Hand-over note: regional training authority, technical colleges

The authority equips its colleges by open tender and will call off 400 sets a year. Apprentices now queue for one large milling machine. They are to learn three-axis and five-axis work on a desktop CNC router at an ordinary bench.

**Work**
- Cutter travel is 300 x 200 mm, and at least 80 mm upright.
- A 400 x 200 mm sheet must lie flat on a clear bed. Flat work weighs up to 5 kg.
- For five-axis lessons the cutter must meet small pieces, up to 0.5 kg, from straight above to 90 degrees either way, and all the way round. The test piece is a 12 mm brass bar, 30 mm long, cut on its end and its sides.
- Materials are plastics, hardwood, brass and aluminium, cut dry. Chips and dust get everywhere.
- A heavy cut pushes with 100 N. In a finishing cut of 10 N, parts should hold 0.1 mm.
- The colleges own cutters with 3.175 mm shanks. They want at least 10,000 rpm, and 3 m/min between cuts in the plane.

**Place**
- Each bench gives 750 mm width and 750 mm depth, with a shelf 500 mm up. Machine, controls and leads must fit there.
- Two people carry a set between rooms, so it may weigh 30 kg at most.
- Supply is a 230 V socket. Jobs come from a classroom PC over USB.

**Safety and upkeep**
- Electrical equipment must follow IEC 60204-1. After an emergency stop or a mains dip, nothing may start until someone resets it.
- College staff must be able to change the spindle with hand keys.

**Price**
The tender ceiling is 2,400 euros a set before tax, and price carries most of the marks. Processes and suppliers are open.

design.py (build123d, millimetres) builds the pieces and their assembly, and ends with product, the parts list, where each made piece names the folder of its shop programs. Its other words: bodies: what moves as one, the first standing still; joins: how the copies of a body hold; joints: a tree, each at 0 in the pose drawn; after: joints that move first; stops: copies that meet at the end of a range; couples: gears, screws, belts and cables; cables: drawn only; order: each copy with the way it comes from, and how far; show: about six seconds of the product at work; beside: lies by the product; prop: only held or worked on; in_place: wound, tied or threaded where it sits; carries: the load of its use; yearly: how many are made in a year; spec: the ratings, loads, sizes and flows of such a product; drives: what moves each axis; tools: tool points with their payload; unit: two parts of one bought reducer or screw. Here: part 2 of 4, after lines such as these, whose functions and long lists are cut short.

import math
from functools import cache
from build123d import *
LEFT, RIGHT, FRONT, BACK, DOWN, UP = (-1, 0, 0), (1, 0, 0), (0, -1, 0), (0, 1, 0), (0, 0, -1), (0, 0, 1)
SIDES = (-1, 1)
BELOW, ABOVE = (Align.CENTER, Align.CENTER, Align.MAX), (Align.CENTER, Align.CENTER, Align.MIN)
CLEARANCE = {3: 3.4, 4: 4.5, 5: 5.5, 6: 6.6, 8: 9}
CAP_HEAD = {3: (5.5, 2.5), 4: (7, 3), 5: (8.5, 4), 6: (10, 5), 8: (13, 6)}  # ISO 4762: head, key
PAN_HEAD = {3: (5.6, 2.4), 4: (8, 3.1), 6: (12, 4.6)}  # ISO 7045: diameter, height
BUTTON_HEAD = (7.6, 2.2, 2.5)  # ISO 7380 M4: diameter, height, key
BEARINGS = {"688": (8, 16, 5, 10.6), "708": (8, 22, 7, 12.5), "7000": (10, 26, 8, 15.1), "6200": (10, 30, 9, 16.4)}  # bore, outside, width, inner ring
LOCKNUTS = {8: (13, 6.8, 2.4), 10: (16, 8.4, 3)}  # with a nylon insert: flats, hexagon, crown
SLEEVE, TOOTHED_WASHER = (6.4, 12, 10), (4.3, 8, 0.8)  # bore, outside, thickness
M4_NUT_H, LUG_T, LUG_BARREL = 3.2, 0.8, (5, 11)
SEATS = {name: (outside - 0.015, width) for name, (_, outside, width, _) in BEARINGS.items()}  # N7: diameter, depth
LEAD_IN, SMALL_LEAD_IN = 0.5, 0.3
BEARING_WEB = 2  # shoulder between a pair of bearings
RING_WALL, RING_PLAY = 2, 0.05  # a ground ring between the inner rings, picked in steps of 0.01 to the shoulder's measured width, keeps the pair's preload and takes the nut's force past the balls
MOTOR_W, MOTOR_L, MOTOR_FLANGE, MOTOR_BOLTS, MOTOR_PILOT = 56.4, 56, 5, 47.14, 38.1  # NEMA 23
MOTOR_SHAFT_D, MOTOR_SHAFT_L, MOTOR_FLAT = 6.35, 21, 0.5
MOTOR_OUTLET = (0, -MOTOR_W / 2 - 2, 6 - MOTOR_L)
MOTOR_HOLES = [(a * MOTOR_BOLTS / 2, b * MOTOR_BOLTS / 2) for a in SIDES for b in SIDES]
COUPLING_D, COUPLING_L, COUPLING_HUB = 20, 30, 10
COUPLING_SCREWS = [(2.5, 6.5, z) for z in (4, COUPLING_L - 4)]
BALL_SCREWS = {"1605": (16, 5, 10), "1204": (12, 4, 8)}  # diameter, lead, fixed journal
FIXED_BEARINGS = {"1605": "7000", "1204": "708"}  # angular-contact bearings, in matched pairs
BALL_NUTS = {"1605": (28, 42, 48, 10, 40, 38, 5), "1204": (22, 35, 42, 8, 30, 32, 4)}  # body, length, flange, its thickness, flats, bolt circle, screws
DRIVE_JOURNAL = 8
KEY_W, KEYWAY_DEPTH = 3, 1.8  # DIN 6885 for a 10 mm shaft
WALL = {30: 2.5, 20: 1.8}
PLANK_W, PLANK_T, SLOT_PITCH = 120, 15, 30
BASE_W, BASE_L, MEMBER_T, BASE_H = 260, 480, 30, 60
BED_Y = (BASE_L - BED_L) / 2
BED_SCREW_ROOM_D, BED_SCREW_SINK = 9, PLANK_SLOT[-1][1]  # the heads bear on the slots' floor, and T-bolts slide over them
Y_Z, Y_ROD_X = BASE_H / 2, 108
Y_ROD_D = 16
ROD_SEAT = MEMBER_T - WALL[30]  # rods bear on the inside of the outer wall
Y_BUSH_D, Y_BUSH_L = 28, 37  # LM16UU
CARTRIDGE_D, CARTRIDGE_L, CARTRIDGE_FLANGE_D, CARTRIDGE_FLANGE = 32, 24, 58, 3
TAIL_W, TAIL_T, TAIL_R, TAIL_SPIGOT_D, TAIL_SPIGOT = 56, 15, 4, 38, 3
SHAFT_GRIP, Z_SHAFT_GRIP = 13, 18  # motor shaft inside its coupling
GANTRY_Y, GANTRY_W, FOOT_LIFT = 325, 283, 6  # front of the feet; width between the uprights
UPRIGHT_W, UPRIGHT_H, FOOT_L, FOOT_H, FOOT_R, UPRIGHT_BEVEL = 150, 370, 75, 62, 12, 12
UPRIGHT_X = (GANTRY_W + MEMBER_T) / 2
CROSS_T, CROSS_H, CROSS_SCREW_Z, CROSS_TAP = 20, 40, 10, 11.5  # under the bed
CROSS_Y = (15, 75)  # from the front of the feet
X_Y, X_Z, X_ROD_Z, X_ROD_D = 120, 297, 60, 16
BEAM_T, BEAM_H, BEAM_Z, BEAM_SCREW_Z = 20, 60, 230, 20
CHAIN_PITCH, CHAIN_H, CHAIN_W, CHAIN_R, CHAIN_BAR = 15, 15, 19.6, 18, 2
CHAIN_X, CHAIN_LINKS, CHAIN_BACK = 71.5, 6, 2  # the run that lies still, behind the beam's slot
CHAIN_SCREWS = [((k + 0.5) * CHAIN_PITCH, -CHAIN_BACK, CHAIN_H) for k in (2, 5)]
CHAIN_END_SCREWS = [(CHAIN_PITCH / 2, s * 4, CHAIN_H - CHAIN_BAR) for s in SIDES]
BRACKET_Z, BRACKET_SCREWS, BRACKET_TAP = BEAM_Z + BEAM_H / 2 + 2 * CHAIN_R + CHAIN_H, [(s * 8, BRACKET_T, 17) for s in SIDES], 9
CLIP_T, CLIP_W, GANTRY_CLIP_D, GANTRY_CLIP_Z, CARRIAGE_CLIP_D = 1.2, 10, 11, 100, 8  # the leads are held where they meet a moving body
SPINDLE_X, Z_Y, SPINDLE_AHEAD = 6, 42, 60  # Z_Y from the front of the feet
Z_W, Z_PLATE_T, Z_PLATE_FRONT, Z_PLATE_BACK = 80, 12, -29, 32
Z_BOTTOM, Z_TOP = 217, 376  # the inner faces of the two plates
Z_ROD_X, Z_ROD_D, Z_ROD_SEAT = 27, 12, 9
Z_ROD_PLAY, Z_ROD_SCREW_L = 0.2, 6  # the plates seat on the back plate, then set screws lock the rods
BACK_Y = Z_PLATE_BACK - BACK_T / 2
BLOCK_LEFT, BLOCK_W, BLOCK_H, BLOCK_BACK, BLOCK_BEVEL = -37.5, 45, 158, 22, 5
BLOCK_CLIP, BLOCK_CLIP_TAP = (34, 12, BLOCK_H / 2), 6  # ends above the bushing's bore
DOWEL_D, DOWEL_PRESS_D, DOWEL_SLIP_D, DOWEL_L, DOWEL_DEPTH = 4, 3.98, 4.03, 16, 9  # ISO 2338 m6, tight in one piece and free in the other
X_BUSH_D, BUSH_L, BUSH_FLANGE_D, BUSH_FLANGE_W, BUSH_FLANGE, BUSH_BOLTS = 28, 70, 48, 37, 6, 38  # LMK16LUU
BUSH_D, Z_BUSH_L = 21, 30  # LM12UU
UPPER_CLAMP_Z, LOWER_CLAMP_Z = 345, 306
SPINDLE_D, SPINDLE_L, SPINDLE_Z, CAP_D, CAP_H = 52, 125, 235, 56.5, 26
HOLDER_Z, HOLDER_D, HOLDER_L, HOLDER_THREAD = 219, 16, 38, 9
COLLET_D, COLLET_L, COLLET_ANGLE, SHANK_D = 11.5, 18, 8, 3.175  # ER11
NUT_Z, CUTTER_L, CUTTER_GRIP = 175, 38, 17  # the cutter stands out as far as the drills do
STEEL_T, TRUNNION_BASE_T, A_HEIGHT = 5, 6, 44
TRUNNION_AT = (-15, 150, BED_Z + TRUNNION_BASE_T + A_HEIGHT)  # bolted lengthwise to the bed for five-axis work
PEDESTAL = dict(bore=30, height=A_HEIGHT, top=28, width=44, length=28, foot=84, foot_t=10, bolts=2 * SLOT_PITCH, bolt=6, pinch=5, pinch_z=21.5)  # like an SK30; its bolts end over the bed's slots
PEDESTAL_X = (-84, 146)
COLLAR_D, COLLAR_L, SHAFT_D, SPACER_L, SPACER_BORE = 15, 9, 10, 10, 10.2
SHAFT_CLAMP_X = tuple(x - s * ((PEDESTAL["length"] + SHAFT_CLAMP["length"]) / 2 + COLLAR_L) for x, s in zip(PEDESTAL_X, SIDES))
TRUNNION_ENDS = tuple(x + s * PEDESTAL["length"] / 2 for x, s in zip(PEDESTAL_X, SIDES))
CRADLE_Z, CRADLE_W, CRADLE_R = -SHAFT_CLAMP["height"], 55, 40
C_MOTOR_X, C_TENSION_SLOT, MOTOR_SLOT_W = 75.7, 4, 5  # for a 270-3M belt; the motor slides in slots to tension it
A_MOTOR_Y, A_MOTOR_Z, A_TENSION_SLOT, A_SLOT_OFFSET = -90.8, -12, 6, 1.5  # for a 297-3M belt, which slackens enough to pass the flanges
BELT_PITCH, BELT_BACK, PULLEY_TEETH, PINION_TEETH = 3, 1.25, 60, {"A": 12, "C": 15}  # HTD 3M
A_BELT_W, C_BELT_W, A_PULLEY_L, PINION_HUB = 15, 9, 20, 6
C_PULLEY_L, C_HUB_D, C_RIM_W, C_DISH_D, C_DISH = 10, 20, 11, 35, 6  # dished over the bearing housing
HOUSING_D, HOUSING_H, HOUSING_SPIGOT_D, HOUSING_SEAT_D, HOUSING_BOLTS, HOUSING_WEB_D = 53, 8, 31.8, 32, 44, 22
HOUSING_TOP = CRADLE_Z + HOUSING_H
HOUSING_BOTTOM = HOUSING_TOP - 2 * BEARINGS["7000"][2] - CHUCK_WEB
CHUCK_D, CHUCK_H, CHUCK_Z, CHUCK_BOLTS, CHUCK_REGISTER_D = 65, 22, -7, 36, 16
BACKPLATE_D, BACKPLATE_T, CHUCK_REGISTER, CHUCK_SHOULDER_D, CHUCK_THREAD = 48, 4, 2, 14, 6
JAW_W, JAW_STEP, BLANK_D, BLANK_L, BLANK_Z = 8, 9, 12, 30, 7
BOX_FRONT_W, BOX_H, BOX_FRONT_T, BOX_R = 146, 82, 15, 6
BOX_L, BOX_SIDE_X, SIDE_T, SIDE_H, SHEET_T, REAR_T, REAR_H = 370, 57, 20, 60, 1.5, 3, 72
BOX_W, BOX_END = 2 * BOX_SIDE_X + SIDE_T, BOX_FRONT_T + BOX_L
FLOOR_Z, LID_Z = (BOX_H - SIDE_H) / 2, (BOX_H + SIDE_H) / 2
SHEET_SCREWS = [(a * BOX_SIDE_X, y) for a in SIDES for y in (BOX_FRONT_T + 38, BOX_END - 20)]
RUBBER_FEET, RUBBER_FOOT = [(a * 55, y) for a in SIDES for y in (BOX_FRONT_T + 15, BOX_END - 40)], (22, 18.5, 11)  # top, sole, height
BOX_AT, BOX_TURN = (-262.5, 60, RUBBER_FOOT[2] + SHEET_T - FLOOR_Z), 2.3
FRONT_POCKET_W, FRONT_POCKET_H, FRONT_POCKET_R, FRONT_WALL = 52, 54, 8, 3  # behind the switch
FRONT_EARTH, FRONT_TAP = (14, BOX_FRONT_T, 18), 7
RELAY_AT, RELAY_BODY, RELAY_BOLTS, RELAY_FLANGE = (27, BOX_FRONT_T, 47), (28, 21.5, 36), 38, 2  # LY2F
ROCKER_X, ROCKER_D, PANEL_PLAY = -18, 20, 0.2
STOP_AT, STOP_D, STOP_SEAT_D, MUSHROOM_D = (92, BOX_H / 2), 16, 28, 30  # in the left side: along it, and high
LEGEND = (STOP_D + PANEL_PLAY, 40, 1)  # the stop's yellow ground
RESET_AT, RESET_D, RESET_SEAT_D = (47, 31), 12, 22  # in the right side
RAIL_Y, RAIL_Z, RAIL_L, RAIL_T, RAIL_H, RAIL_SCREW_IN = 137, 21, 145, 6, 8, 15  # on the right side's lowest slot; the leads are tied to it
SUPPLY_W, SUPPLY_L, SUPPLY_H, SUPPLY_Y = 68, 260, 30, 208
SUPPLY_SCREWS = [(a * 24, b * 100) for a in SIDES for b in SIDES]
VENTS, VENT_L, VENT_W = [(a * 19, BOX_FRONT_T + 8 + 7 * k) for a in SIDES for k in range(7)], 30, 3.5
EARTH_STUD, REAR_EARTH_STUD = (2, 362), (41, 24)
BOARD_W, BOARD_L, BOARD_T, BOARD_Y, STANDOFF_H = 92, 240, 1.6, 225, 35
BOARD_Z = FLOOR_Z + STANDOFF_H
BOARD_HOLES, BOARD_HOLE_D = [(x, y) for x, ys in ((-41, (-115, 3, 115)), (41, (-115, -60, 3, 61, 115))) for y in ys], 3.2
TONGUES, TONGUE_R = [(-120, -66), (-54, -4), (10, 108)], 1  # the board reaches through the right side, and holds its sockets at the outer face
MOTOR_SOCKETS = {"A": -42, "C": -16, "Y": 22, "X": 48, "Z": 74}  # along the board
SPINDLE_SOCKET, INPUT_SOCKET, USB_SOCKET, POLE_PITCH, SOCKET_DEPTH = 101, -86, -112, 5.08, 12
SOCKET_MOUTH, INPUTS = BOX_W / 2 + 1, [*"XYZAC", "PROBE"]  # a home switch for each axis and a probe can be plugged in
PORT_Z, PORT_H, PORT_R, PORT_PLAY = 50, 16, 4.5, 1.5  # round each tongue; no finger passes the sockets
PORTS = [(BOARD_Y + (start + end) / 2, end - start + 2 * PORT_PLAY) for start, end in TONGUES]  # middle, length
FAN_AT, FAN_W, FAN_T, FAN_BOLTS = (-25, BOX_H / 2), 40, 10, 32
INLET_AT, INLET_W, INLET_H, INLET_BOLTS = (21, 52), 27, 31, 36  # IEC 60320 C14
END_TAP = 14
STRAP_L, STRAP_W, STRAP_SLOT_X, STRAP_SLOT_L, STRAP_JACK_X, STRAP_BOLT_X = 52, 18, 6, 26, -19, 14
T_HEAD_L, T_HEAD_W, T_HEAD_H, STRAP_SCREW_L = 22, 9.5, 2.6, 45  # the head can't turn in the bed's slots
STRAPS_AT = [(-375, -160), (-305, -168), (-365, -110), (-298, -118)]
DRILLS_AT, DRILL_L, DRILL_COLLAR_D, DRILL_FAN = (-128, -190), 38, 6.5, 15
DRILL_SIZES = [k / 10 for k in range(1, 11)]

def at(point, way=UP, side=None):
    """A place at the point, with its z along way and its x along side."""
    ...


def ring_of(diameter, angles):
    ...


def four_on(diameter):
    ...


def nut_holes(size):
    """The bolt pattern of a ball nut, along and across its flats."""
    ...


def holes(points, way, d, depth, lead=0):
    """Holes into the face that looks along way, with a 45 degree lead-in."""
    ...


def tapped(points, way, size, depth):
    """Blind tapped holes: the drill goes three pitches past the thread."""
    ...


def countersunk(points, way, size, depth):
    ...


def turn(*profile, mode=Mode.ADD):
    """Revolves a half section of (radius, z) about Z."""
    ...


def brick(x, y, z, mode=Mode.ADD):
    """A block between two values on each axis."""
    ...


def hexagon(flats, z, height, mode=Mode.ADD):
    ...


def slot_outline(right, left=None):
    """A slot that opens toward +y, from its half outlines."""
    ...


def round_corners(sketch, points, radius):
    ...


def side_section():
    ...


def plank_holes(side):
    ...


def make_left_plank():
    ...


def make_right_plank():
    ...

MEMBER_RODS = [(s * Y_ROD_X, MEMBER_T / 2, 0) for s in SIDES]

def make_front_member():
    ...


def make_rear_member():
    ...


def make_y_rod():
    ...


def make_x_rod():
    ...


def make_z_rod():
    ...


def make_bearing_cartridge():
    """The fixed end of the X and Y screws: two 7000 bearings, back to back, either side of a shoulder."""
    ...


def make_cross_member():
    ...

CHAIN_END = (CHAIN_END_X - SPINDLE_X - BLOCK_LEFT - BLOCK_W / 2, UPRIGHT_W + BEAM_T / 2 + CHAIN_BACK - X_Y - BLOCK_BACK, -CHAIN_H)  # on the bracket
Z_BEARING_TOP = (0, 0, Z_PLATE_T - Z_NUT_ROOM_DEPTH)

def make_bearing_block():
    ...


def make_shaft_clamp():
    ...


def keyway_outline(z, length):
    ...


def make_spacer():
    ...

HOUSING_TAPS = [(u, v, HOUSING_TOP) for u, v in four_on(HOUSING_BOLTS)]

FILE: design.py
def make_chuck_housing():
    spigot = HOUSING_SPIGOT_D / 2
    with BuildPart() as piece:
        turn((HOUSING_WEB_D / 2, HOUSING_BOTTOM), (spigot - LEAD_IN, HOUSING_BOTTOM), (spigot, HOUSING_BOTTOM + LEAD_IN), (spigot, CRADLE_Z),
             (HOUSING_D / 2, CRADLE_Z), (HOUSING_D / 2, HOUSING_TOP), (HOUSING_WEB_D / 2, HOUSING_TOP))
        holes([(0, 0, HOUSING_TOP)], UP, *SEATS["7000"], LEAD_IN)
        holes([(0, 0, HOUSING_BOTTOM)], DOWN, *SEATS["7000"], LEAD_IN)
        holes(HOUSING_TAPS, UP, 4, HOUSING_H)
    return piece.part


# ================================================================ control box
SIDE_TAPS = {FRONT: [(0, BOX_FRONT_T, BOX_H / 2)], BACK: [(0, BOX_END, BOX_H / 2)]}
FRONT_SCREWS = [(s * BOX_SIDE_X, 0, BOX_H / 2) for s in SIDES]
ROCKER_AT = (ROCKER_X, 0, BOX_H / 2)


RAIL_SCREWS = [(RAIL_T, y, 0) for y in (RAIL_SCREW_IN, RAIL_L - RAIL_SCREW_IN)]
RELAY_SCREWS = [(s * RELAY_BOLTS / 2, 0, RELAY_FLANGE) for s in SIDES]
RELAY_TAPS = [(*RELAY_AT[:2], RELAY_AT[2] + x) for x, _, _ in RELAY_SCREWS]


def box_side(inward, switch_at, switch_d, seat_d):
    """A switch stands in the outer wall; its nut lies in a counterbore from the inner face."""
    inner, way = [(inward * SIDE_T / 2, *switch_at)], (inward, 0, 0)
    with BuildPart() as piece:
        extrude(side_section(), BOX_L, dir=BACK)
        for end, points in SIDE_TAPS.items():
            holes(points, end, 5, END_TAP)
        holes(inner, way, seat_d, SIDE_T - WALL[SIDE_T])
        holes(inner, way, switch_d + PANEL_PLAY, SIDE_T)
    return piece.part


def make_left_side():
    return box_side(1, STOP_AT, STOP_D, STOP_SEAT_D)


def make_right_side():
    with BuildPart() as piece:
        add(box_side(-1, RESET_AT, RESET_D, RESET_SEAT_D))
        with BuildSketch(Plane.YZ):
            for y, length in PORTS:
                with Locations((y, PORT_Z)):
                    RectangleRounded(length, PORT_H, PORT_R)
        extrude(amount=SIDE_T, both=True, mode=Mode.SUBTRACT)
    return piece.part


def make_side_rail():
    with BuildPart() as piece:
        brick((0, RAIL_T), (0, RAIL_L), (-RAIL_H / 2, RAIL_H / 2))
        countersunk(RAIL_SCREWS, RIGHT, 3, RAIL_T)
    return piece.part


def front_outline(w=BOX_FRONT_W, h=BOX_H, r=BOX_R):
    with BuildSketch(Plane.XZ) as outline:
        with Locations((0, BOX_H / 2)):
            RectangleRounded(w, h, r)
    return outline.sketch


def make_front_plate():
    with BuildPart() as piece:
        extrude(front_outline(), BOX_FRONT_T, dir=BACK)
        extrude(Pos(ROCKER_X, FRONT_WALL, 0) * front_outline(FRONT_POCKET_W, FRONT_POCKET_H, FRONT_POCKET_R), BOX_FRONT_T, dir=BACK, mode=Mode.SUBTRACT)
        holes([ROCKER_AT], FRONT, ROCKER_D + PANEL_PLAY, FRONT_WALL)
        holes(FRONT_SCREWS, FRONT, CLEARANCE[5], BOX_FRONT_T)
        tapped([FRONT_EARTH], BACK, 4, FRONT_TAP)
        tapped(RELAY_TAPS, BACK, 3, FRONT_TAP)
    return piece.part


FAN_HOLES = [(FAN_AT[0] + a * FAN_BOLTS / 2, FAN_AT[1] + b * FAN_BOLTS / 2) for a in SIDES for b in SIDES]
INLET_HOLES = [(INLET_AT[0] + a * INLET_BOLTS / 2, INLET_AT[1]) for a in SIDES]


def rear_outline():
    with BuildSketch() as outline:
        RectangleRounded(BOX_W, REAR_H, 2, align=(Align.CENTER, Align.MIN))
        with Locations(*[(x, z) for x, _, z in FRONT_SCREWS]):
            Circle(CLEARANCE[5] / 2, mode=Mode.SUBTRACT)
        with Locations(*FAN_HOLES):
            Circle(CLEARANCE[3] / 2, mode=Mode.SUBTRACT)
        with Locations(REAR_EARTH_STUD):
            Circle(CLEARANCE[4] / 2, mode=Mode.SUBTRACT)
        for row, length in ((-2, 20), (-1, 34), (0, 36), (1, 34), (2, 20)):  # fan grille
            with Locations((FAN_AT[0], FAN_AT[1] + 7 * row)):
                SlotOverall(length, 4, mode=Mode.SUBTRACT)
        with Locations(INLET_AT):
            RectangleRounded(INLET_W + 0.5, INLET_H + 0.5, 1.5, mode=Mode.SUBTRACT)
    return outline.sketch


def make_rear_panel():
    with BuildPart() as piece:
        extrude(rear_outline(), REAR_T, dir=UP)
        holes([(u, v, REAR_T) for u, v in INLET_HOLES], UP, 3, REAR_T)
    return piece.part


def lid_outline():
    with BuildSketch() as outline:
        with Locations((0, BOX_FRONT_T + BOX_L / 2)):
            RectangleRounded(BOX_W, BOX_L - 0.6, 1)
        with Locations(*SHEET_SCREWS):
            Circle(CLEARANCE[4] / 2, mode=Mode.SUBTRACT)
    return outline.sketch


FLOOR_SUPPLY_HOLES = [(u, SUPPLY_Y + v) for u, v in SUPPLY_SCREWS]
FLOOR_BOARD_HOLES = [(u, BOARD_Y + v) for u, v in BOARD_HOLES]


def floor_outline():
    with BuildSketch() as outline:
        add(lid_outline())
        with Locations(*FLOOR_SUPPLY_HOLES, *FLOOR_BOARD_HOLES):
            Circle(CLEARANCE[3] / 2, mode=Mode.SUBTRACT)
        with Locations(EARTH_STUD):
            Circle(CLEARANCE[4] / 2, mode=Mode.SUBTRACT)
        with Locations(*VENTS):
            SlotOverall(VENT_L, VENT_W, mode=Mode.SUBTRACT)
    return outline.sketch


def make_lid():
    with BuildPart() as piece:
        extrude(lid_outline(), SHEET_T, dir=UP)
    return piece.part


def make_box_floor():
    with BuildPart() as piece:
        extrude(floor_outline(), SHEET_T, dir=UP)
    return piece.part


def board_outline():
    with BuildSketch() as outline:
        Rectangle(BOARD_W, BOARD_L)
        for start, end in TONGUES:
            with Locations((0, start)):
                Rectangle(BOX_W / 2, end - start, align=Align.MIN)
        round_corners(outline, [(BOARD_W / 2, y) for tongue in TONGUES for y in tongue], TONGUE_R)
    return outline.sketch


def make_control_board():
    with BuildPart() as piece:
        extrude(board_outline(), BOARD_T, dir=UP)
        holes([(u, v, BOARD_T) for u, v in BOARD_HOLES], UP, BOARD_HOLE_D, BOARD_T)
    return piece.part


def strap_outline():
    with BuildSketch() as outline:
        RectangleRounded(STRAP_L, STRAP_W, 2)
        with Locations((STRAP_SLOT_X, 0)):
            SlotOverall(STRAP_SLOT_L, CLEARANCE[6], mode=Mode.SUBTRACT)
    return outline.sketch


def make_clamp_strap():
    with BuildPart() as piece:
        extrude(strap_outline(), STEEL_T, dir=UP)
        holes([(STRAP_JACK_X, 0, STEEL_T)], UP, 6, STEEL_T)
    return piece.part


# ================================================================ bought: fasteners
def shank(size, length):
    tip = min(0.12 * size, 0.6)
    return [(0, -length), (size / 2 - tip, -length), (size / 2, tip - length), (size / 2, 0)]


@cache
def make_cap_screw(size, length):
    head, key = CAP_HEAD[size]
    with BuildPart() as piece:
        turn(*shank(size, length), (head / 2, 0), (head / 2, 0.9 * size), (0.45 * head, size), (0, size))
        hexagon(key, 0.45 * size, size, Mode.SUBTRACT)
    return piece.part


@cache
def make_countersunk_screw(size, length):
    head = 1.12 * size
    with BuildPart() as piece:
        turn(*shank(size, length)[:-1], (size / 2, size / 2 - head), (head, 0), (0, 0))
        hexagon(0.6 * size, -0.44 * size, size, Mode.SUBTRACT)
    return piece.part


@cache
def make_pan_screw(size, length):
    head, height = PAN_HEAD[size]
    with BuildPart() as piece:
        turn(*shank(size, length), (head / 2, 0), (head / 2, 0.45 * height), (0.42 * head, 0.78 * height), (0.3 * head, height), (0, height))
        with Locations((0, 0, height), Location((0, 0, height), (0, 0, 90))):
            Box(0.5 * head, 0.12 * head, 0.6 * height, align=BELOW, mode=Mode.SUBTRACT)
    return piece.part


def make_button_screw(length):
    head, height, key = BUTTON_HEAD
    with BuildPart() as piece:
        turn(*shank(4, length), (head / 2, 0), (head / 2, 0.15 * height), (0.45 * head, 0.4 * height), (0.21 * head, height), (0, height))
        hexagon(key, 0.4 * height, height, Mode.SUBTRACT)
    return piece.part


@cache
def make_set_screw(size, length):
    with BuildPart() as piece:
        turn(*shank(size, length), (0, 0))
        hexagon(size / 2, -size / 2, size, Mode.SUBTRACT)
    return piece.part


def make_t_bolt(length):
    with BuildPart() as piece:
        turn(*shank(6, length), (0, 0))
        with BuildSketch():
            RectangleRounded(T_HEAD_L, T_HEAD_W, 2)
        extrude(amount=T_HEAD_H)
    return piece.part


def make_washer(bore, outside, thickness):
    with BuildPart() as piece:
        Cylinder(outside / 2, thickness, align=ABOVE)
        holes([(0, 0, thickness)], UP, bore, thickness)
    return piece.part


def make_bearing_ring(bore, width):
    return make_washer(bore + RING_PLAY, bore + 2 * RING_WALL, width)


@cache
def make_nut(size, flats, height, collar=0):
    """A hexagon nut; collar is the height of a nylon insert's crown."""
    bevel = 0.08 * flats
    with BuildPart() as piece:
        hexagon(flats, 0, height)
        turn((0, 0), (flats / 2, 0), (0.58 * flats, bevel * 0.8), (0.58 * flats, height - bevel * 0.8), (flats / 2, height), (0, height), mode=Mode.INTERSECT)
        if collar:
            turn((0, height), (0.47 * flats, height), (0.47 * flats, height + collar - 1), (0.4 * flats, height + collar), (0, height + collar))
        holes([(0, 0, height + collar)], UP, size, height + collar)
    return piece.part


def make_wing_nut():
    with BuildPart() as piece:
        Cone(6, 4.8, 7.8, align=ABOVE)
        with BuildSketch(Plane.XZ):
            Polygon((4, 2.8), (11.5, 7.2), (15, 13.8), (12.5, 15.6), (10, 15.6), (4, 7.8), align=None)
            mirror(about=Plane.YZ)
        extrude(amount=1.2, both=True)
        holes([(0, 0, 7.8)], UP, 6, 7.8)
    return piece.part


SLOT_NUTS = {  # half outline across the slot, from the profile's face
    30: [(3.9, 0.5), (3.9, 2.5), (7, 2.5), (7, 5.5), (5.5, 7)],
    20: [(2.9, 0.5), (2.9, 1.8), (4.9, 1.8), (4.9, 3.5), (3.4, 5)],
}


@cache
def make_slot_nut(series, size):
    """Slides along x, under a face at z = 0."""
    with BuildPart() as piece:
        with BuildSketch(Plane.YZ):
            Polygon(*slot_outline(SLOT_NUTS[series]), align=None)
        extrude(amount=4 if size <= 4 else 5, both=True)
        holes([(0, 0, 0)], UP, size, 10)
    return piece.part


def make_dowel():
    with BuildPart() as piece:
        Cylinder(DOWEL_D / 2, DOWEL_L, align=ABOVE)
        chamfer(piece.edges().filter_by(GeomType.CIRCLE), 0.4)
    return piece.part


def make_key(z, length):
    with BuildPart() as piece:
        extrude(keyway_outline(z, length), KEY_W, dir=RIGHT)
    return piece.part


def make_standoff():
    with BuildPart() as piece:
        hexagon(5, 0, STANDOFF_H)
        holes([(0, 0, STANDOFF_H)], UP, 3, 8)
        holes([(0, 0, 0)], DOWN, 3, 8)
    return piece.part


def make_rubber_foot():
    top, sole, height = RUBBER_FOOT
    with BuildPart() as piece:
        Cone(sole / 2, top / 2, height, align=BELOW)
    return piece.part


# ================================================================ bought: bearings and drives
@cache
def make_inner_ring(name):
    bore, _, width, ring = BEARINGS[name]
    with BuildPart() as piece:
        Cylinder(ring / 2, width, align=ABOVE)
        holes([(0, 0, width)], UP, bore, width, 0.3)
        holes([(0, 0, 0)], DOWN, bore, width, 0.3)
    return piece.part


@cache
def make_outer_ring(name):
    """With its shields, which lie a little below the ring's faces."""
    _, outside, width, ring = BEARINGS[name]
    with BuildPart() as piece:
        Cylinder(outside / 2, width, align=ABOVE)
        chamfer(piece.edges().filter_by(GeomType.CIRCLE), 0.3)
        holes([(0, 0, width)], UP, ring + 0.1, width)
        holes([(0, 0, width)], UP, 0.86 * outside, 0.2)
        holes([(0, 0, 0)], DOWN, 0.86 * outside, 0.2)
    return piece.part


def make_bushing(bore, outside, length, grooves=()):
    with BuildPart() as piece:
        Cylinder(outside / 2, length, align=ABOVE)
        chamfer(piece.edges().filter_by(GeomType.CIRCLE), LEAD_IN)
        holes([(0, 0, length)], UP, bore + 0.04, length)
        for z in grooves:
            turn((outside / 2 - 0.5, z - 0.65), (outside, z - 0.65), (outside, z + 0.65), (outside / 2 - 0.5, z + 0.65), mode=Mode.SUBTRACT)
    return piece.part


BUSH_SINK = 4.1


def make_flanged_bushing():
    with BuildPart() as piece:
        with BuildSketch():
            Rectangle(BUSH_FLANGE_W, BUSH_FLANGE_W)
            Circle(BUSH_FLANGE_D / 2, mode=Mode.INTERSECT)
        extrude(amount=BUSH_FLANGE)
        Cylinder(X_BUSH_D / 2, BUSH_L - BUSH_FLANGE, align=BELOW)
        holes([(0, 0, BUSH_FLANGE)], UP, X_ROD_D + 0.04, BUSH_L)
        holes([(u, v, BUSH_FLANGE) for u, v in four_on(BUSH_BOLTS)], UP, CLEARANCE[4], BUSH_FLANGE)
        holes([(u, v, BUSH_FLANGE) for u, v in four_on(BUSH_BOLTS)], UP, 7.5, BUSH_SINK)
    return piece.part


def bearing_stack(size):
    """The length of the pair of bearings on a screw's fixed journal."""
    return 2 * BEARINGS[FIXED_BEARINGS[size]][2] + BEARING_WEB


def fixed_journal(size):
    """Its length: the bearings, and a thread that passes through the locknut."""
    return bearing_stack(size) + math.ceil(sum(LOCKNUTS[BALL_SCREWS[size][2]][1:]))


def make_ball_screw(size, thread_end, length):
    """From the shoulder of its fixed journal at z = 0 to the end of its drive journal."""
    d, lead, journal = BALL_SCREWS[size]
    ball, neck, tail = 0.33 * lead, 0.41 * d, -fixed_journal(size)
    with BuildPart() as groove:
        with BuildSketch(Plane.XZ):
            with Locations((d / 2 + 0.2, 0)):
                Circle(ball)
        sweep(path=Edge.make_helix(lead, lead, d / 2 + 0.2), is_frenet=True)
    with BuildPart() as piece:
        with BuildSketch(Plane.YZ):
            Polygon((0, tail), (journal / 2 - 0.5, tail), (journal / 2, tail + 0.5), (journal / 2, 0), (neck, 0), (neck, 1), (d / 2, 2), (d / 2, thread_end - 2),
                    (neck, thread_end - 1), (DRIVE_JOURNAL / 2, thread_end), (DRIVE_JOURNAL / 2, length - 0.5), (DRIVE_JOURNAL / 2 - 0.5, length), (0, length), align=None)
        revolve(axis=Axis.Z)
        with Locations(*[(0, 0, 4 + lead * k) for k in range(int((thread_end - 8) // lead))]):
            add(groove.part, mode=Mode.SUBTRACT)
    return piece.part


@cache
def make_ball_nut(size):
    """The flange stands on z = 0, with the body below it."""
    body, length, flange, thick, flats, _, screw = BALL_NUTS[size]
    with BuildPart() as piece:
        with BuildSketch():
            Circle(flange / 2)
            Rectangle(flange, flats, mode=Mode.INTERSECT)
        extrude(amount=thick)
        Cylinder(body / 2, length - thick, align=BELOW)
        holes([(0, 0, thick)], UP, BALL_SCREWS[size][0] + 0.2, length)
        holes([(u, v, thick) for u, v in nut_holes(size)], UP, CLEARANCE[screw], thick)
        holes([(0, -flats / 2, thick / 2)], FRONT, 3, 3)  # grease port
    return piece.part


def make_coupling():
    """Jaw coupling with two clamping hubs; the screw enters at z = 0."""
    with BuildPart() as piece:
        Cylinder(COUPLING_D / 2, COUPLING_L, align=ABOVE)
        holes([(0, 0, COUPLING_L)], UP, MOTOR_SHAFT_D, COUPLING_L)
        holes([(0, 0, 0)], DOWN, DRIVE_JOURNAL, COUPLING_HUB + 1)
        with Locations((0, 0, COUPLING_L / 2)), PolarLocations(COUPLING_D / 2, 4, 45):
            Box(1.5, 3, COUPLING_L - 2 * COUPLING_HUB, mode=Mode.SUBTRACT)  # the spider's arms
        for seat, y, z in COUPLING_SCREWS:
            brick((-0.4, 0.4), (0, COUPLING_D), (z - 4, z + 4), Mode.SUBTRACT)
            holes([(seat, y, z)], LEFT, 5.8, COUPLING_D)
            holes([(seat, y, z)], RIGHT, CLEARANCE[3], seat)
            holes([(seat, y, z)], RIGHT, 3, COUPLING_D)
    return piece.part


def make_stator():
    """A NEMA 23 stepper's case: the flange's face is z = 0, the leads leave toward -y."""
    notch = 9
    with BuildPart() as piece:
        for z, height, width in ((0, 10, MOTOR_W), (-10, MOTOR_L - 21, MOTOR_W - 0.6), (11 - MOTOR_L, 11, MOTOR_W)):  # front bell, stack, rear bell
            with BuildSketch(Plane.XY.offset(z)) as section:
                Rectangle(width, width)
                with GridLocations(MOTOR_W, MOTOR_W, 2, 2):
                    RectangleRounded(2 * notch, 2 * notch, 4, mode=Mode.SUBTRACT)
                chamfer([v for v in section.vertices() if max(abs(v.X), abs(v.Y)) > width / 2 - 0.01], 1.5)
            extrude(amount=-height)
        with BuildSketch():
            RectangleRounded(MOTOR_W, MOTOR_W, 4)
        extrude(amount=-MOTOR_FLANGE)
        Cylinder(MOTOR_PILOT / 2 - 0.02, 1.6, align=ABOVE)
        holes([(u, v, 0) for u, v in MOTOR_HOLES], UP, 5, MOTOR_FLANGE)
        holes([(0, 0, 1.6)], UP, MOTOR_SHAFT_D + 0.1, MOTOR_L + 1.6)
        holes([(0, 0, -MOTOR_L)], DOWN, 9, 1.5)
        holes([(a * 24.5, b * 15, -MOTOR_L) for a in SIDES for b in SIDES], DOWN, 3.5, 1.5)  # tie screws
        brick((-5, 5), (MOTOR_OUTLET[1], 1 - MOTOR_W / 2), (MOTOR_OUTLET[2] - 2.5, MOTOR_OUTLET[2] + 2.5))  # grommet
    return piece.part


def make_rotor():
    r = MOTOR_SHAFT_D / 2
    with BuildPart() as piece:
        turn((0, 1 - MOTOR_L), (r, 1 - MOTOR_L), (r, MOTOR_SHAFT_L - 0.5), (r - 0.5, MOTOR_SHAFT_L), (0, MOTOR_SHAFT_L))
        brick((r - MOTOR_FLAT, r), (-r, r), (2.5, MOTOR_SHAFT_L), Mode.SUBTRACT)
    return piece.part


def tip_radius(teeth):
    return teeth * BELT_PITCH / (2 * math.pi) - 0.38


def toothed(teeth, z, width):
    with BuildSketch(Plane.XY.offset(z)) as rim:
        Circle(tip_radius(teeth))
        with PolarLocations(tip_radius(teeth) - 0.3, teeth):
            Circle(0.95, mode=Mode.SUBTRACT)
    extrude(rim.sketch, width)


def keyed_bore(length):
    holes([(0, 0, length)], UP, SHAFT_D + 0.02, length)
    brick((0, SHAFT_D / 2 + 1.4), (-KEY_W / 2, KEY_W / 2), (0, length), Mode.SUBTRACT)


def make_a_pulley():
    """Flanged; a boss at z = 0 bears on the spacer."""
    with BuildPart() as piece:
        Cylinder(COLLAR_D / 2 - 1, 1, align=ABOVE)
        toothed(PULLEY_TEETH, 1, A_PULLEY_L - 1)
        with Locations((0, 0, 1), (0, 0, A_PULLEY_L - 1)):
            Cylinder(tip_radius(PULLEY_TEETH) + 2.5, 1, align=ABOVE)
        keyed_bore(A_PULLEY_L)
    return piece.part


def make_c_pulley():
    """Dished; a boss at z = 0 bears on the inner ring."""
    with BuildPart() as piece:
        toothed(PULLEY_TEETH, 1 - C_DISH, C_RIM_W)
        holes([(0, 0, 1 - C_DISH)], DOWN, C_DISH_D, C_DISH)
        turn((0, 0), (COLLAR_D / 2 - 0.5, 0), (COLLAR_D / 2 - 0.5, 1), (C_HUB_D / 2, 1), (C_HUB_D / 2, C_PULLEY_L), (0, C_PULLEY_L))
        keyed_bore(C_PULLEY_L)
    return piece.part


PINION_HUB_D, PINION_SCREW_L = 18, 5


def make_pinion(teeth, belt):
    """Teeth between a hub with a set screw and a flange."""
    with BuildPart() as piece:
        Cylinder(PINION_HUB_D / 2, PINION_HUB, align=ABOVE)
        toothed(teeth, PINION_HUB, belt + 1)
        with Locations((0, 0, PINION_HUB + belt + 1)):
            Cylinder(PINION_HUB_D / 2, 1, align=ABOVE)
        holes([(0, 0, 0)], DOWN, MOTOR_SHAFT_D + 0.02, PINION_HUB + belt + 2)
        holes([(PINION_HUB_D / 2, 0, PINION_HUB / 2)], RIGHT, 3, PINION_HUB_D / 2)
    return piece.part


def make_belt(span, width, teeth):
    """Round a pulley at the origin and a pinion on +x; teeth are drawn on the free runs only"""
    large, small = tip_radius(PULLEY_TEETH), tip_radius(teeth)
    lean = math.asin((large - small) / span)
    normal, along = Vector(math.sin(lean), math.cos(lean)), Vector(math.cos(lean), -math.sin(lean))
    with BuildPart() as piece:
        with BuildSketch():
            for more, mode in ((BELT_BACK, Mode.ADD), (0.01, Mode.SUBTRACT)):
                a, b = normal * (large + more), Vector(span, 0) + normal * (small + more)
                with BuildLine():
                    Line(a, b)
                    ThreePointArc(b, (span + small + more, 0), (b.X, -b.Y))
                    Line((b.X, -b.Y), (a.X, -a.Y))
                    ThreePointArc((a.X, -a.Y), (-large - more, 0), a)
                make_face(mode=mode)
            run = [normal * (large + 0.2) + along * s for s in range(12, int(span * math.cos(lean)) - 6, BELT_PITCH)]
            with Locations(*[(p.X, s * p.Y) for p in run for s in SIDES]):
                Circle(0.95)
        extrude(amount=width)
    return piece.part


JAW_GUIDE = [(JAW_W / 2, 0), (JAW_W / 2, 3), (JAW_W / 2 + 1.2, 3), (JAW_W / 2 + 1.2, 6)]


def make_chuck():
    """Self-centring lever chuck; its back is z = 0."""
    r = CHUCK_D / 2
    with BuildPart() as piece:
        turn((6.5, 0), (r - 1, 0), (r, 1), (r, 9.5), (r - 0.6, 10), (r, 10.5), (r, CHUCK_H - 1.5), (r - 1.5, CHUCK_H), (6.5, CHUCK_H))
        holes([(0, 0, 0)], DOWN, CHUCK_REGISTER_D, CHUCK_REGISTER + 0.5)
        holes([(u, v, 0) for u, v in four_on(CHUCK_BOLTS)], DOWN, 4, 8)
        for way in (LEFT, RIGHT, FRONT, BACK):
            holes([(way[0] * r, way[1] * r, z) for z in (5, 16)], way, 4, 6)  # for the tightening levers
        for u, v in ring_of(2, (45, 135)):
            with BuildSketch(Plane((0, 0, CHUCK_H), x_dir=(-v, u, 0), z_dir=(u, v, 0))):
                Polygon(*slot_outline(JAW_GUIDE), align=None)
            extrude(amount=r, both=True, mode=Mode.SUBTRACT)
    return piece.part


def make_jaw():
    """Along +x from the work that it grips; z = 0 is the chuck's face."""
    tip = BLANK_D / 2
    with BuildPart() as piece:
        with BuildSketch(Plane.YZ.offset(tip)):
            Polygon(*slot_outline(JAW_GUIDE), align=None)
        extrude(amount=3 * JAW_STEP, dir=RIGHT)
        for step, height in enumerate((11, 7.5, 4)):
            brick((tip + step * JAW_STEP, tip + (step + 1) * JAW_STEP), (-JAW_W / 2, JAW_W / 2), (0, height))
        with Locations(*[Location((tip, s * 5.5, 0), (0, 0, 45)) for s in SIDES]):
            Box(6.4, 6.4, 30, mode=Mode.SUBTRACT)
    return piece.part


SPINDLE_OUTLET = (CAP_D / 2, 0, SPINDLE_L + 12)


def make_spindle_case():
    with BuildPart() as piece:
        turn((4.1, -4), (14, -4), (15, -2), (SPINDLE_D / 2 - 2, -2), (SPINDLE_D / 2 - 1, 0), (SPINDLE_D / 2, 0), (SPINDLE_D / 2, SPINDLE_L), (CAP_D / 2, SPINDLE_L),
             (CAP_D / 2, SPINDLE_L + CAP_H - 1.5), (CAP_D / 2 - 1.5, SPINDLE_L + CAP_H), (0, SPINDLE_L + CAP_H), (0, SPINDLE_L), (4.1, SPINDLE_L))
        holes([(u, v, SPINDLE_L + CAP_H) for u, v in ring_of(36, range(0, 360, 45))], UP, 8, 4)  # fan inlets
    return piece.part


HOLDER_BORE, HOLDER_BORE_D = 15, 7.98  # shrunk onto the 8 mm shaft
SPINDLE_SHAFT_END = HOLDER_Z - HOLDER_BORE - SPINDLE_Z


def make_spindle_shaft():
    with BuildPart() as piece:
        turn((0, SPINDLE_SHAFT_END), (3.5, SPINDLE_SHAFT_END), (4, SPINDLE_SHAFT_END + 0.5), (4, SPINDLE_L - 1), (0, SPINDLE_L - 1))
    return piece.part


COLLET_TAPER = 13.5
COLLET_PROUD = 1.5


def collet_radius(z):
    return COLLET_D / 2 - (COLLET_TAPER - z) * math.tan(math.radians(COLLET_ANGLE))


def make_collet_holder():
    """ER11, M14 x 0.75 at its nose, z = 0."""
    seat = COLLET_TAPER - COLLET_PROUD
    with BuildPart() as piece:
        turn((collet_radius(seat), 0), (7, 0), (7, HOLDER_THREAD + 5), (HOLDER_D / 2, HOLDER_THREAD + 6), (HOLDER_D / 2, HOLDER_L - 0.5), (HOLDER_D / 2 - 0.5, HOLDER_L),
             (HOLDER_BORE_D / 2, HOLDER_L), (HOLDER_BORE_D / 2, HOLDER_L - HOLDER_BORE), (2.5, HOLDER_L - HOLDER_BORE), (2.5, seat + 1), (collet_radius(-1), seat + 1))
        for s in SIDES:
            brick((-HOLDER_D, HOLDER_D), (s * 6.5, s * HOLDER_D), (HOLDER_THREAD + 8, HOLDER_THREAD + 17), Mode.SUBTRACT)  # spanner flats
            holes([(0, s * HOLDER_D / 2, HOLDER_L - 6)], (0, s, 0), 4, 2)  # set screws
    return piece.part


def make_collet():
    """Stands on its small end; the nut draws it a little under the shank's size."""
    grip = SHANK_D / 2 - 0.02
    with BuildPart() as piece:
        turn((grip, 0), (collet_radius(0), 0), (COLLET_D / 2, COLLET_TAPER), (4.7, COLLET_TAPER), (4.7, 15), (5.5, 15), (5.5, 15.5), (4, COLLET_L), (grip, COLLET_L))
        for start, z in ((0, 3), (45, -3)):  # slit from both ends in turn
            with Locations((0, 0, z)), PolarLocations(COLLET_D / 2, 4, start):
                Box(COLLET_D - 1, 0.4, COLLET_L, align=ABOVE, mode=Mode.SUBTRACT)
    return piece.part


COLLET_NUT_H = 14


def make_collet_nut():
    with BuildPart() as piece:
        turn((4, 0), (8, 0), (9.5, 1.5), (9.5, COLLET_NUT_H - 0.5), (9, COLLET_NUT_H), (7, COLLET_NUT_H), (7, 4), (5.6, 4), (5.6, 2.67))
        with PolarLocations(8.5, 6):
            Box(3, 12, 6, align=(Align.MIN, Align.CENTER, Align.MIN), mode=Mode.SUBTRACT)  # spanner flats
    return piece.part


def make_cutter():
    """An engraving cutter, for the machine to work with"""
    with BuildPart() as piece:
        turn((0, 0), (0.2, 0), (SHANK_D / 2, 6), (SHANK_D / 2, CUTTER_L), (0, CUTTER_L))
        brick((0, SHANK_D), (-SHANK_D, SHANK_D), (0, 9), Mode.SUBTRACT)
    return piece.part


def make_blank():
    """A piece of work in the chuck"""
    with BuildPart() as piece:
        Cylinder(BLANK_D / 2, BLANK_L, align=ABOVE)
    return piece.part


def make_drill(d):
    with BuildPart() as piece:
        turn((0, 0), (SHANK_D / 2, 0), (SHANK_D / 2, 17), (DRILL_COLLAR_D / 2, 17), (DRILL_COLLAR_D / 2, 21.5), (SHANK_D / 2, 21.5), (SHANK_D / 2, 25),
             (d / 2, 30), (d / 2, DRILL_L - 0.3 * d), (0, DRILL_L))
    return piece.part


def chain_link(k, bars):
    """The cheeks of every other link lie inside its neighbours'."""
    x, inset, wall = k * CHAIN_PITCH, 0.8 * (k % 2), 2.2
    outer = CHAIN_W / 2 - inset
    with BuildPart() as link:
        for s in SIDES:
            with BuildSketch(Plane.XZ.offset(s * outer)):
                with Locations((x + CHAIN_PITCH / 2, CHAIN_H / 2)):
                    SlotOverall(CHAIN_PITCH + 9, CHAIN_H - 1)
            extrude(amount=-s * (wall - inset))
        for z in bars:
            brick((x + 3, x + CHAIN_PITCH - 3), (-outer, outer), (z, z + CHAIN_BAR))
    return link.part


def make_cable_chain():
    """The run that lies on the crossbeam."""
    with BuildPart() as piece:
        for k in range(CHAIN_LINKS):
            add(chain_link(k, (0, CHAIN_H - CHAIN_BAR)))
        with Locations(*CHAIN_SCREWS):
            Box(7, 5.2, CHAIN_H, align=BELOW)  # dividers
        holes(CHAIN_SCREWS, UP, 4.2, CHAIN_H)
    return piece.part


def make_chain_end():
    """The moving end's link, open below for its screws"""
    with BuildPart() as piece:
        add(chain_link(0, [CHAIN_H - CHAIN_BAR]))
        countersunk(CHAIN_END_SCREWS, DOWN, 3, CHAIN_BAR)
    return piece.part


def clip_eye(d):
    return (d / 2 + 7, 0, d / 2 + CLIP_T)


def make_cable_clip(d):
    """A P-clip on z = 0, with its screw on the z axis; the leads run along y."""
    x, _, z = clip_eye(d)
    with BuildPart() as piece:
        with BuildSketch(Plane.XZ):
            Polygon((-5, 0), (x, 0), (x, 2 * CLIP_T), (-5, 2 * CLIP_T), align=None)
            with Locations((x, z)):
                Circle(z)
                Circle(d / 2, mode=Mode.SUBTRACT)
        extrude(amount=CLIP_W / 2, both=True)
        holes([(0, 0, 2 * CLIP_T)], UP, CLEARANCE[4], 2 * CLIP_T)
    return piece.part


# ================================================================ bought: electrics
def make_lug():
    """A ring terminal on z = 0, with its barrel along +x."""
    with BuildPart() as piece:
        add(make_washer(*TOOTHED_WASHER[:2], LUG_T))
        brick((3, LUG_BARREL[0]), (-1.5, 1.5), (0, LUG_T))
        brick(LUG_BARREL, (-1.5, 1.5), (0, 3))
    return piece.part

def make_supply():
    """Stands on z = 0, with the mains terminals at -y and the output at +y."""
    with BuildPart() as piece:
        Box(SUPPLY_W, SUPPLY_L, SUPPLY_H, align=ABOVE)
        for s in SIDES:
            brick((-SUPPLY_W / 2 + 2, SUPPLY_W / 2 - 2), (s * (SUPPLY_L / 2 - 14), s * SUPPLY_L / 2), (16, SUPPLY_H), Mode.SUBTRACT)
            holes([(k * 9.5, s * (SUPPLY_L / 2 - 7), 16) for k in (-1, 0, 1)], UP, 6, 1)
        with Locations((0, 0, SUPPLY_H)), GridLocations(30, 14, 2, 14):
            Box(22, 4, 1, align=BELOW, mode=Mode.SUBTRACT)
        holes([(u, v, 0) for u, v in SUPPLY_SCREWS], DOWN, 3, 6)
    return piece.part


def make_fan():
    with BuildPart() as piece:
        with BuildSketch():
            RectangleRounded(FAN_W, FAN_W, 3)
            Circle(FAN_W / 2 - 1, mode=Mode.SUBTRACT)
            Circle(10)
            with PolarLocations(14.5, 7):
                Rectangle(11, 3.5, rotation=20)
            with GridLocations(FAN_BOLTS, FAN_BOLTS, 2, 2):
                Circle(CLEARANCE[3] / 2, mode=Mode.SUBTRACT)
        extrude(amount=FAN_T)
    return piece.part


INLET_DEPTH, INLET_FLANGE = 22, 3


def make_inlet():
    """Its flange stands on the panel's outer face, z = 0."""
    with BuildPart() as piece:
        with BuildSketch():
            RectangleRounded(INLET_W + 3, INLET_H + 3, 2)
            SlotOverall(INLET_BOLTS + 8, 10)
        extrude(amount=INLET_FLANGE)
        with BuildSketch():
            RectangleRounded(INLET_W, INLET_H, 2)
        extrude(amount=-INLET_DEPTH)
        brick((-12, 12), (-2, 14), (-14, INLET_FLANGE), Mode.SUBTRACT)
        brick((-11, 11), (-13, -5), (INLET_FLANGE - 0.6, INLET_FLANGE), Mode.SUBTRACT)  # fuse drawer
        with Locations((-7, 4, -14), (7, 4, -14), (0, 8, -14)):
            Box(2, 4, 13, align=ABOVE)
        holes([(s * INLET_BOLTS / 2, 0, INLET_FLANGE) for s in SIDES], UP, CLEARANCE[3], INLET_FLANGE)
    return piece.part


SWITCH_DEPTH, SWITCH_THREAD = 22, 10


def make_switch_body(d, bezel):
    """A panel switch on the panel's outer face, z = 0, with a well for its button."""
    with BuildPart() as piece:
        turn((0, -SWITCH_DEPTH), (d / 2 - 1, -SWITCH_DEPTH), (d / 2 - 1, -SWITCH_THREAD), (d / 2, -SWITCH_THREAD), (d / 2, 0), (bezel / 2, 0), (bezel / 2 - 0.8, 2), (0, 2))
        holes([(0, 0, 2)], UP, d - 3, 5)
    return piece.part


def make_rocker():
    with BuildPart() as piece:
        with Locations((0, 0, -3)):
            Cylinder((ROCKER_D - 3.2) / 2, 9, align=ABOVE)
        with BuildSketch(Plane.YZ):
            Polygon((-10, 6), (0, 2.8), (10, 2.4), (10, 8), (-10, 8), align=None)
        extrude(amount=ROCKER_D, both=True, mode=Mode.SUBTRACT)
    return piece.part


def make_push_button(d, head_d, neck, head_h, crown):
    """For a switch of diameter d: a stem in its well, and a head with a rounded crown."""
    with BuildPart() as piece:
        with Locations((0, 0, neck)):
            Cylinder(head_d / 2, head_h, align=ABOVE)
        fillet(piece.edges().sort_by(Axis.Z)[-1], crown)
        with Locations((0, 0, -3)):
            Cylinder((d - 3.2) / 2, neck + 3, align=ABOVE)
    return piece.part


RELAY_TABS = {(name, pole): (x, 5 * pole, RELAY_BODY[2] + 6) for name, x in (("coil", -10), ("open", -4), ("common", 2), ("shut", 10)) for pole in SIDES}


def make_relay():
    """Two change-over poles; its flange lies on z = 0."""
    with BuildPart() as piece:
        with BuildSketch():
            SlotOverall(RELAY_BOLTS + 6, 8)
        extrude(amount=RELAY_FLANGE)
        Box(*RELAY_BODY, align=ABOVE)
        with Locations(*RELAY_TABS.values()):
            Box(0.8, 4.8, 6, align=BELOW)
        holes(RELAY_SCREWS, UP, CLEARANCE[3], RELAY_FLANGE)
    return piece.part


SOCKET_H, PLUG_H, PLUG_L, PLUG_NOSE, PLUG_GRIP = 8.6, 14, 10, 8, 0.02


def make_socket(poles):
    """A 5.08 mm header that opens toward +x; its mouth is x = 0."""
    half = poles * POLE_PITCH / 2
    with BuildPart() as piece:
        brick((-SOCKET_DEPTH, 0), (-half - 1, half + 1), (0, SOCKET_H))
        brick((-PLUG_NOSE, 0), (-half, half), (1, SOCKET_H - 1), Mode.SUBTRACT)
        brick((-PLUG_NOSE, 0), (-1, 1), (1, 2))  # key
    return piece.part


def make_plug(poles):
    half, poles_y = poles * POLE_PITCH / 2, [(k - (poles - 1) / 2) * POLE_PITCH for k in range(poles)]
    with BuildPart() as piece:
        brick((0, PLUG_L), (-half, half), (0, PLUG_H))
        brick((-PLUG_NOSE, 0), (-half - PLUG_GRIP, half + PLUG_GRIP), (1, SOCKET_H - 1))
        brick((-PLUG_NOSE, 0), (-1, 1), (1, 2), Mode.SUBTRACT)
        holes([(PLUG_L / 2, y, PLUG_H) for y in poles_y], UP, 3.6, 2)
        holes([(PLUG_L, y, 4.5) for y in poles_y], RIGHT, 3, 1)
    return piece.part


def make_usb_socket():
    """Mini-B; its mouth is x = 0."""
    with BuildPart() as piece:
        brick((-9.2, 0), (-3.85, 3.85), (0, 4))
        brick((-6.5, 0), (-3.45, 3.45), (0.45, 3.55), Mode.SUBTRACT)
        brick((-6.5, -1), (-2.5, 2.5), (1.5, 2.5))  # tongue
    return piece.part


def make_spindle_plug():
    with BuildPart() as piece:
        brick((0, 12), (-4.5, 4.5), (-3, 3))
        brick((3, 9), (-1.5, 1.5), (3, 4.5))  # latch
    return piece.part


USB_L = 34


def make_usb_plug(width, height):
    """Lies on z = 0; the lead enters at x = 0."""
    with BuildPart() as piece:
        brick((8, USB_L), (-width / 2 - 2, width / 2 + 2), (0, height + 3.5))
        chamfer(piece.edges().filter_by(Axis.X), 1.2)
        brick((0, 8), (-3.5, 3.5), (0.5, 7))
        brick((USB_L, USB_L + 12), (-width / 2, width / 2), (1.75, height + 1.75))
    return piece.part


# ================================================================ where things stand
FRONT_MEMBER, REAR_MEMBER = Pos(0, MEMBER_T / 2, Y_Z), Location((0, BASE_L - MEMBER_T / 2, Y_Z), (0, 0, 180))
PLANKS = {s: Pos(s * PLANK_W / 2, BED_Y, BASE_H) for s in SIDES}
UPRIGHTS = {s: Pos(s * UPRIGHT_X, GANTRY_Y, FOOT_LIFT) for s in SIDES}
CROSS_MEMBERS = [Pos(0, GANTRY_Y + y, Y_Z) for y in CROSS_Y]
BEAM = Pos(0, GANTRY_Y + UPRIGHT_W + BEAM_T / 2, BEAM_Z)
CHAIN = BEAM * Pos(CHAIN_X, CHAIN_BACK, BEAM_H / 2)
Y_CARTRIDGE = at((0, MEMBER_T, Y_Z), BACK, RIGHT)
X_CARTRIDGE = at((-GANTRY_W / 2, GANTRY_Y + X_Y, X_Z), RIGHT, UP)
CARTRIDGES = (Y_CARTRIDGE, X_CARTRIDGE)
TAIL = at((0, BASE_L - MEMBER_T, Y_Z), FRONT, RIGHT)
BLOCK = Pos(SPINDLE_X + BLOCK_LEFT, GANTRY_Y + X_Y, X_Z)
BRACKET = BLOCK * Pos(BLOCK_W / 2, BLOCK_BACK, BRACKET_Z - X_Z)
MOVING_END = BRACKET * Pos(*CHAIN_END)
Z_UNIT = Pos(SPINDLE_X, GANTRY_Y + Z_Y, 0)
BACK_PLATE = Z_UNIT * Pos(0, BACK_Y, Z_BOTTOM)
BOTTOM_PLATE, TOP_PLATE = Z_UNIT * Pos(0, 0, Z_BOTTOM - Z_PLATE_T), Z_UNIT * Pos(0, 0, Z_TOP)
CLAMPS = LOWER_CLAMP, UPPER_CLAMP = Z_UNIT * Pos(0, 0, LOWER_CLAMP_Z), Z_UNIT * Pos(0, 0, UPPER_CLAMP_Z)
SPINDLE = Z_UNIT * Pos(0, -SPINDLE_AHEAD, 0)
Y_NUT = CROSS_MEMBERS[1] * at((0, -CROSS_T / 2, 0), FRONT, RIGHT)
X_NUT, Z_NUT = BLOCK * at((0, 0, 0), LEFT, UP), LOWER_CLAMP * at((0, 0, 0), DOWN, BACK)
TRUNNION = Location(TRUNNION_AT, (0, 0, 90))
PEDESTALS, SHAFT_CLAMPS = ([TRUNNION * Pos(x, 0, 0) for x in xs] for xs in (PEDESTAL_X, SHAFT_CLAMP_X))
STUBS = IDLE_STUB, DRIVE_STUB = [place * at((-s * PEDESTAL["length"] / 2, 0, 0), (s, 0, 0), DOWN) for place, s in zip(PEDESTALS, SIDES)]
MOTOR_PLATE_AT = TRUNNION * at((TRUNNION_ENDS[1], 0, 0), RIGHT, BACK)
MOTORS = {
    "Y": at((0, BASE_L, Y_Z), FRONT, DOWN),
    "X": at((UPRIGHT_X + MEMBER_T / 2, GANTRY_Y + X_Y, X_Z), LEFT, FRONT),
    "Z": TOP_PLATE * at((0, 0, Z_PLATE_T), DOWN, RIGHT),
    "A": TRUNNION * at((TRUNNION_ENDS[1], A_MOTOR_Y, A_MOTOR_Z), RIGHT, DOWN),
    "C": TRUNNION * at((C_MOTOR_X, 0, CRADLE_Z), DOWN, LEFT),
}
COUPLINGS = {axis: MOTORS[axis] * at((0, 0, MOTOR_SHAFT_L - grip + COUPLING_L), DOWN, heads)  # the clamp screws' heads look up on Y, and to the front on X and Z
             for axis, grip, heads in (("Y", SHAFT_GRIP, LEFT), ("X", SHAFT_GRIP, RIGHT), ("Z", Z_SHAFT_GRIP, BACK))}
SCREWS = {"Y": Y_CARTRIDGE * Pos(0, 0, CARTRIDGE_FLANGE), "X": X_CARTRIDGE * Pos(0, 0, CARTRIDGE_FLANGE), "Z": BOTTOM_PLATE * Pos(*Z_BEARING_TOP)}
SCREW_SIZES = {"Y": "1605", "X": "1605", "Z": "1204"}
SCREW_SPAN = {axis: (COUPLINGS[axis].position - SCREWS[axis].position).length for axis in SCREWS}
SCREW_BARE = {"Y": TAIL_T - COUPLING_L + MEMBER_T - MOTOR_SHAFT_L + SHAFT_GRIP + 1, "X": 0.5, "Z": 0.5}  # journal between thread and coupling
A_BELT_Z, C_BELT_Z = 13, 8.5  # from the motor's face
PINIONS = {axis: MOTORS[axis] * Pos(0, 0, z - 0.5 - PINION_HUB) for axis, z in (("A", A_BELT_Z), ("C", C_BELT_Z))}
A_SPAN = math.hypot(A_MOTOR_Y, A_MOTOR_Z)
PEDESTAL_BEARINGS = [stub * Pos(0, 0, z) for stub in STUBS for z in (0, PEDESTAL["length"] - BEARINGS["6200"][2])]
CARTRIDGE_BEARINGS = [place * Pos(0, 0, CARTRIDGE_FLANGE - z) for place in CARTRIDGES for z in (BEARINGS["7000"][2], bearing_stack("1605"))]
TAIL_BEARING = TAIL * Pos(0, 0, TAIL_T - BEARINGS["688"][2])
Z_BEARINGS = [SCREWS["Z"] * Pos(0, 0, -z) for z in (BEARINGS["708"][2], bearing_stack("1204"))]
CHUCK_BEARINGS = [TRUNNION * Pos(0, 0, z) for z in (HOUSING_TOP - BEARINGS["7000"][2], HOUSING_BOTTOM)]
BED_SCREWS = [PLANKS[s] * Pos(*p) for s in SIDES for p in plank_holes(s)]
BOX = Location(BOX_AT, (0, 0, BOX_TURN))
BOARD = BOX * Pos(0, BOARD_Y, BOARD_Z)
REAR = BOX * at((0, BOX_END + REAR_T, 0), FRONT, RIGHT)
INLET, ROCKER, RELAY = REAR * at((*INLET_AT, 0), DOWN, LEFT), BOX * at(ROCKER_AT, FRONT, RIGHT), BOX * at(RELAY_AT, BACK, UP)
STOP, RESET = BOX * at((-BOX_W / 2 - LEGEND[2], *STOP_AT), LEFT, BACK), BOX * at((BOX_W / 2, *RESET_AT), RIGHT, BACK)
RAIL = BOX * Pos(BOX_W / 2, RAIL_Y, RAIL_Z)
SOCKETS = {name: BOARD * Pos(SOCKET_MOUTH, y, BOARD_T) for name, y in {**MOTOR_SOCKETS, "spindle": SPINDLE_SOCKET, "inputs": INPUT_SOCKET, "USB": USB_SOCKET}.items()}
X_PLUG = at((192.5, GANTRY_Y + 150, 174), FRONT, (0.6, 0, 0.8))
SPINDLE_PLUG = SPINDLE * Location((SPINDLE_OUTLET[0] + 9, 5, SPINDLE_Z + SPINDLE_OUTLET[2]), (0, 0, 60))
GANTRY_CLIP, CARRIAGE_CLIP = UPRIGHTS[1] * at((0, UPRIGHT_W, GANTRY_CLIP_Z), BACK, RIGHT), BLOCK * at(BLOCK_CLIP, UP, LEFT)
CLIPS = (GANTRY_CLIP, CARRIAGE_CLIP)
STUDS = [(BOX * at((*EARTH_STUD, FLOOR_Z), UP, RIGHT), SHEET_T), (REAR * at((*REAR_EARTH_STUD, REAR_T), UP, LEFT), REAR_T)]  # on the inner face; the sheet's thickness
LUG_Z = TOOTHED_WASHER[2] + M4_NUT_H
LUGS = FLOOR_LUG, REAR_LUG, FRONT_LUG = [*[place * Pos(0, 0, LUG_Z) for place, _ in STUDS], BOX * at(FRONT_EARTH, BACK, RIGHT)]
USB_PLUGS = [BOX * Location((x, y, LID_Z + SHEET_T), (0, 0, turned)) for x, y, turned in ((4, 105, -88), (16, 255, 55))]
STRAPS = [Location((x, y, T_HEAD_H), (0, 0, 180 * (k % 2) - 8)) for k, (x, y) in enumerate(STRAPS_AT)]
DRILLS = [Location((*DRILLS_AT, DRILL_COLLAR_D / 2), (0, 0, DRILL_FAN * (k + 1.5))) * at((14, 0, 0), RIGHT) for k in range(len(DRILL_SIZES))]


def make_axis_screw(axis):
    return make_ball_screw(SCREW_SIZES[axis], SCREW_SPAN[axis] - SCREW_BARE[axis], SCREW_SPAN[axis] + COUPLING_HUB)


def fit(part, place, points, way=UP, lift=0, side=None):
    """Copies of a part at points of the piece that stands at place, lifted along way."""
    return [place * at(p, way, side) * Pos(0, 0, lift) * part for p in points]


def flat(points, z):
    return [(u, v, z) for u, v in points]


if __name__ == "__main__":
    cap, sunk, pan = make_cap_screw, make_countersunk_screw, make_pan_screw
    stator, rotor, coupling, cartridge, cross_member = make_stator(), make_rotor(), make_coupling(), make_bearing_cartridge(), make_cross_member()
    y_rod, x_rod, z_rod, spacer, collet = make_y_rod(), make_x_rod(), make_z_rod(), make_spacer(), make_collet()
    y_bushing, z_bushing = make_bushing(Y_ROD_D, Y_BUSH_D, Y_BUSH_L, (6, 31)), make_bushing(Z_ROD_D, BUSH_D, Z_BUSH_L, (4, 26))
    x_bushing, bearing_block, shaft_clamp, jaw = make_flanged_bushing(), make_bearing_block(), make_shaft_clamp(), make_jaw()
    socket, plug, strap, wing_nut, strap_bolt = make_socket(4), make_plug(4), make_clamp_strap(), make_wing_nut(), make_t_bolt(STRAP_SCREW_L)
    m4_nut, m10_locknut, sleeve, toothed_washer, lug = make_nut(4, 7, M4_NUT_H), make_nut(10, *LOCKNUTS[10]), make_washer(*SLEEVE), make_washer(*TOOTHED_WASHER), make_lug()
    z_rod_screw, z_rod_screw_lift = make_set_screw(4, Z_ROD_SCREW_L), Z_ROD_X + Z_ROD_D / 2 + Z_ROD_SCREW_L - Z_W / 2
    assembly = Compound(children=[
        # base and Y drive
        FRONT_MEMBER * make_front_member(),  # Front member-1
        REAR_MEMBER * make_rear_member(),  # Rear member-1
        PLANKS[-1] * make_left_plank(),  # Left plank-1
        PLANKS[1] * make_right_plank(),  # Right plank-1
        *[place * Pos(0, 0, -BED_SCREW_SINK) * cap(5, 10) for place in BED_SCREWS],  # Bed screw
        *[place * Pos(0, 0, -PLANK_T) * make_slot_nut(30, 5) for place in BED_SCREWS],  # Bed slot nut
        *fit(y_rod, FRONT_MEMBER, MEMBER_RODS, BACK, -ROD_SEAT),  # Y rod
        *[c for place in (FRONT_MEMBER, REAR_MEMBER) for c in fit(cap(6, 16), place, MEMBER_RODS, FRONT, MEMBER_T)],  # Rod screw
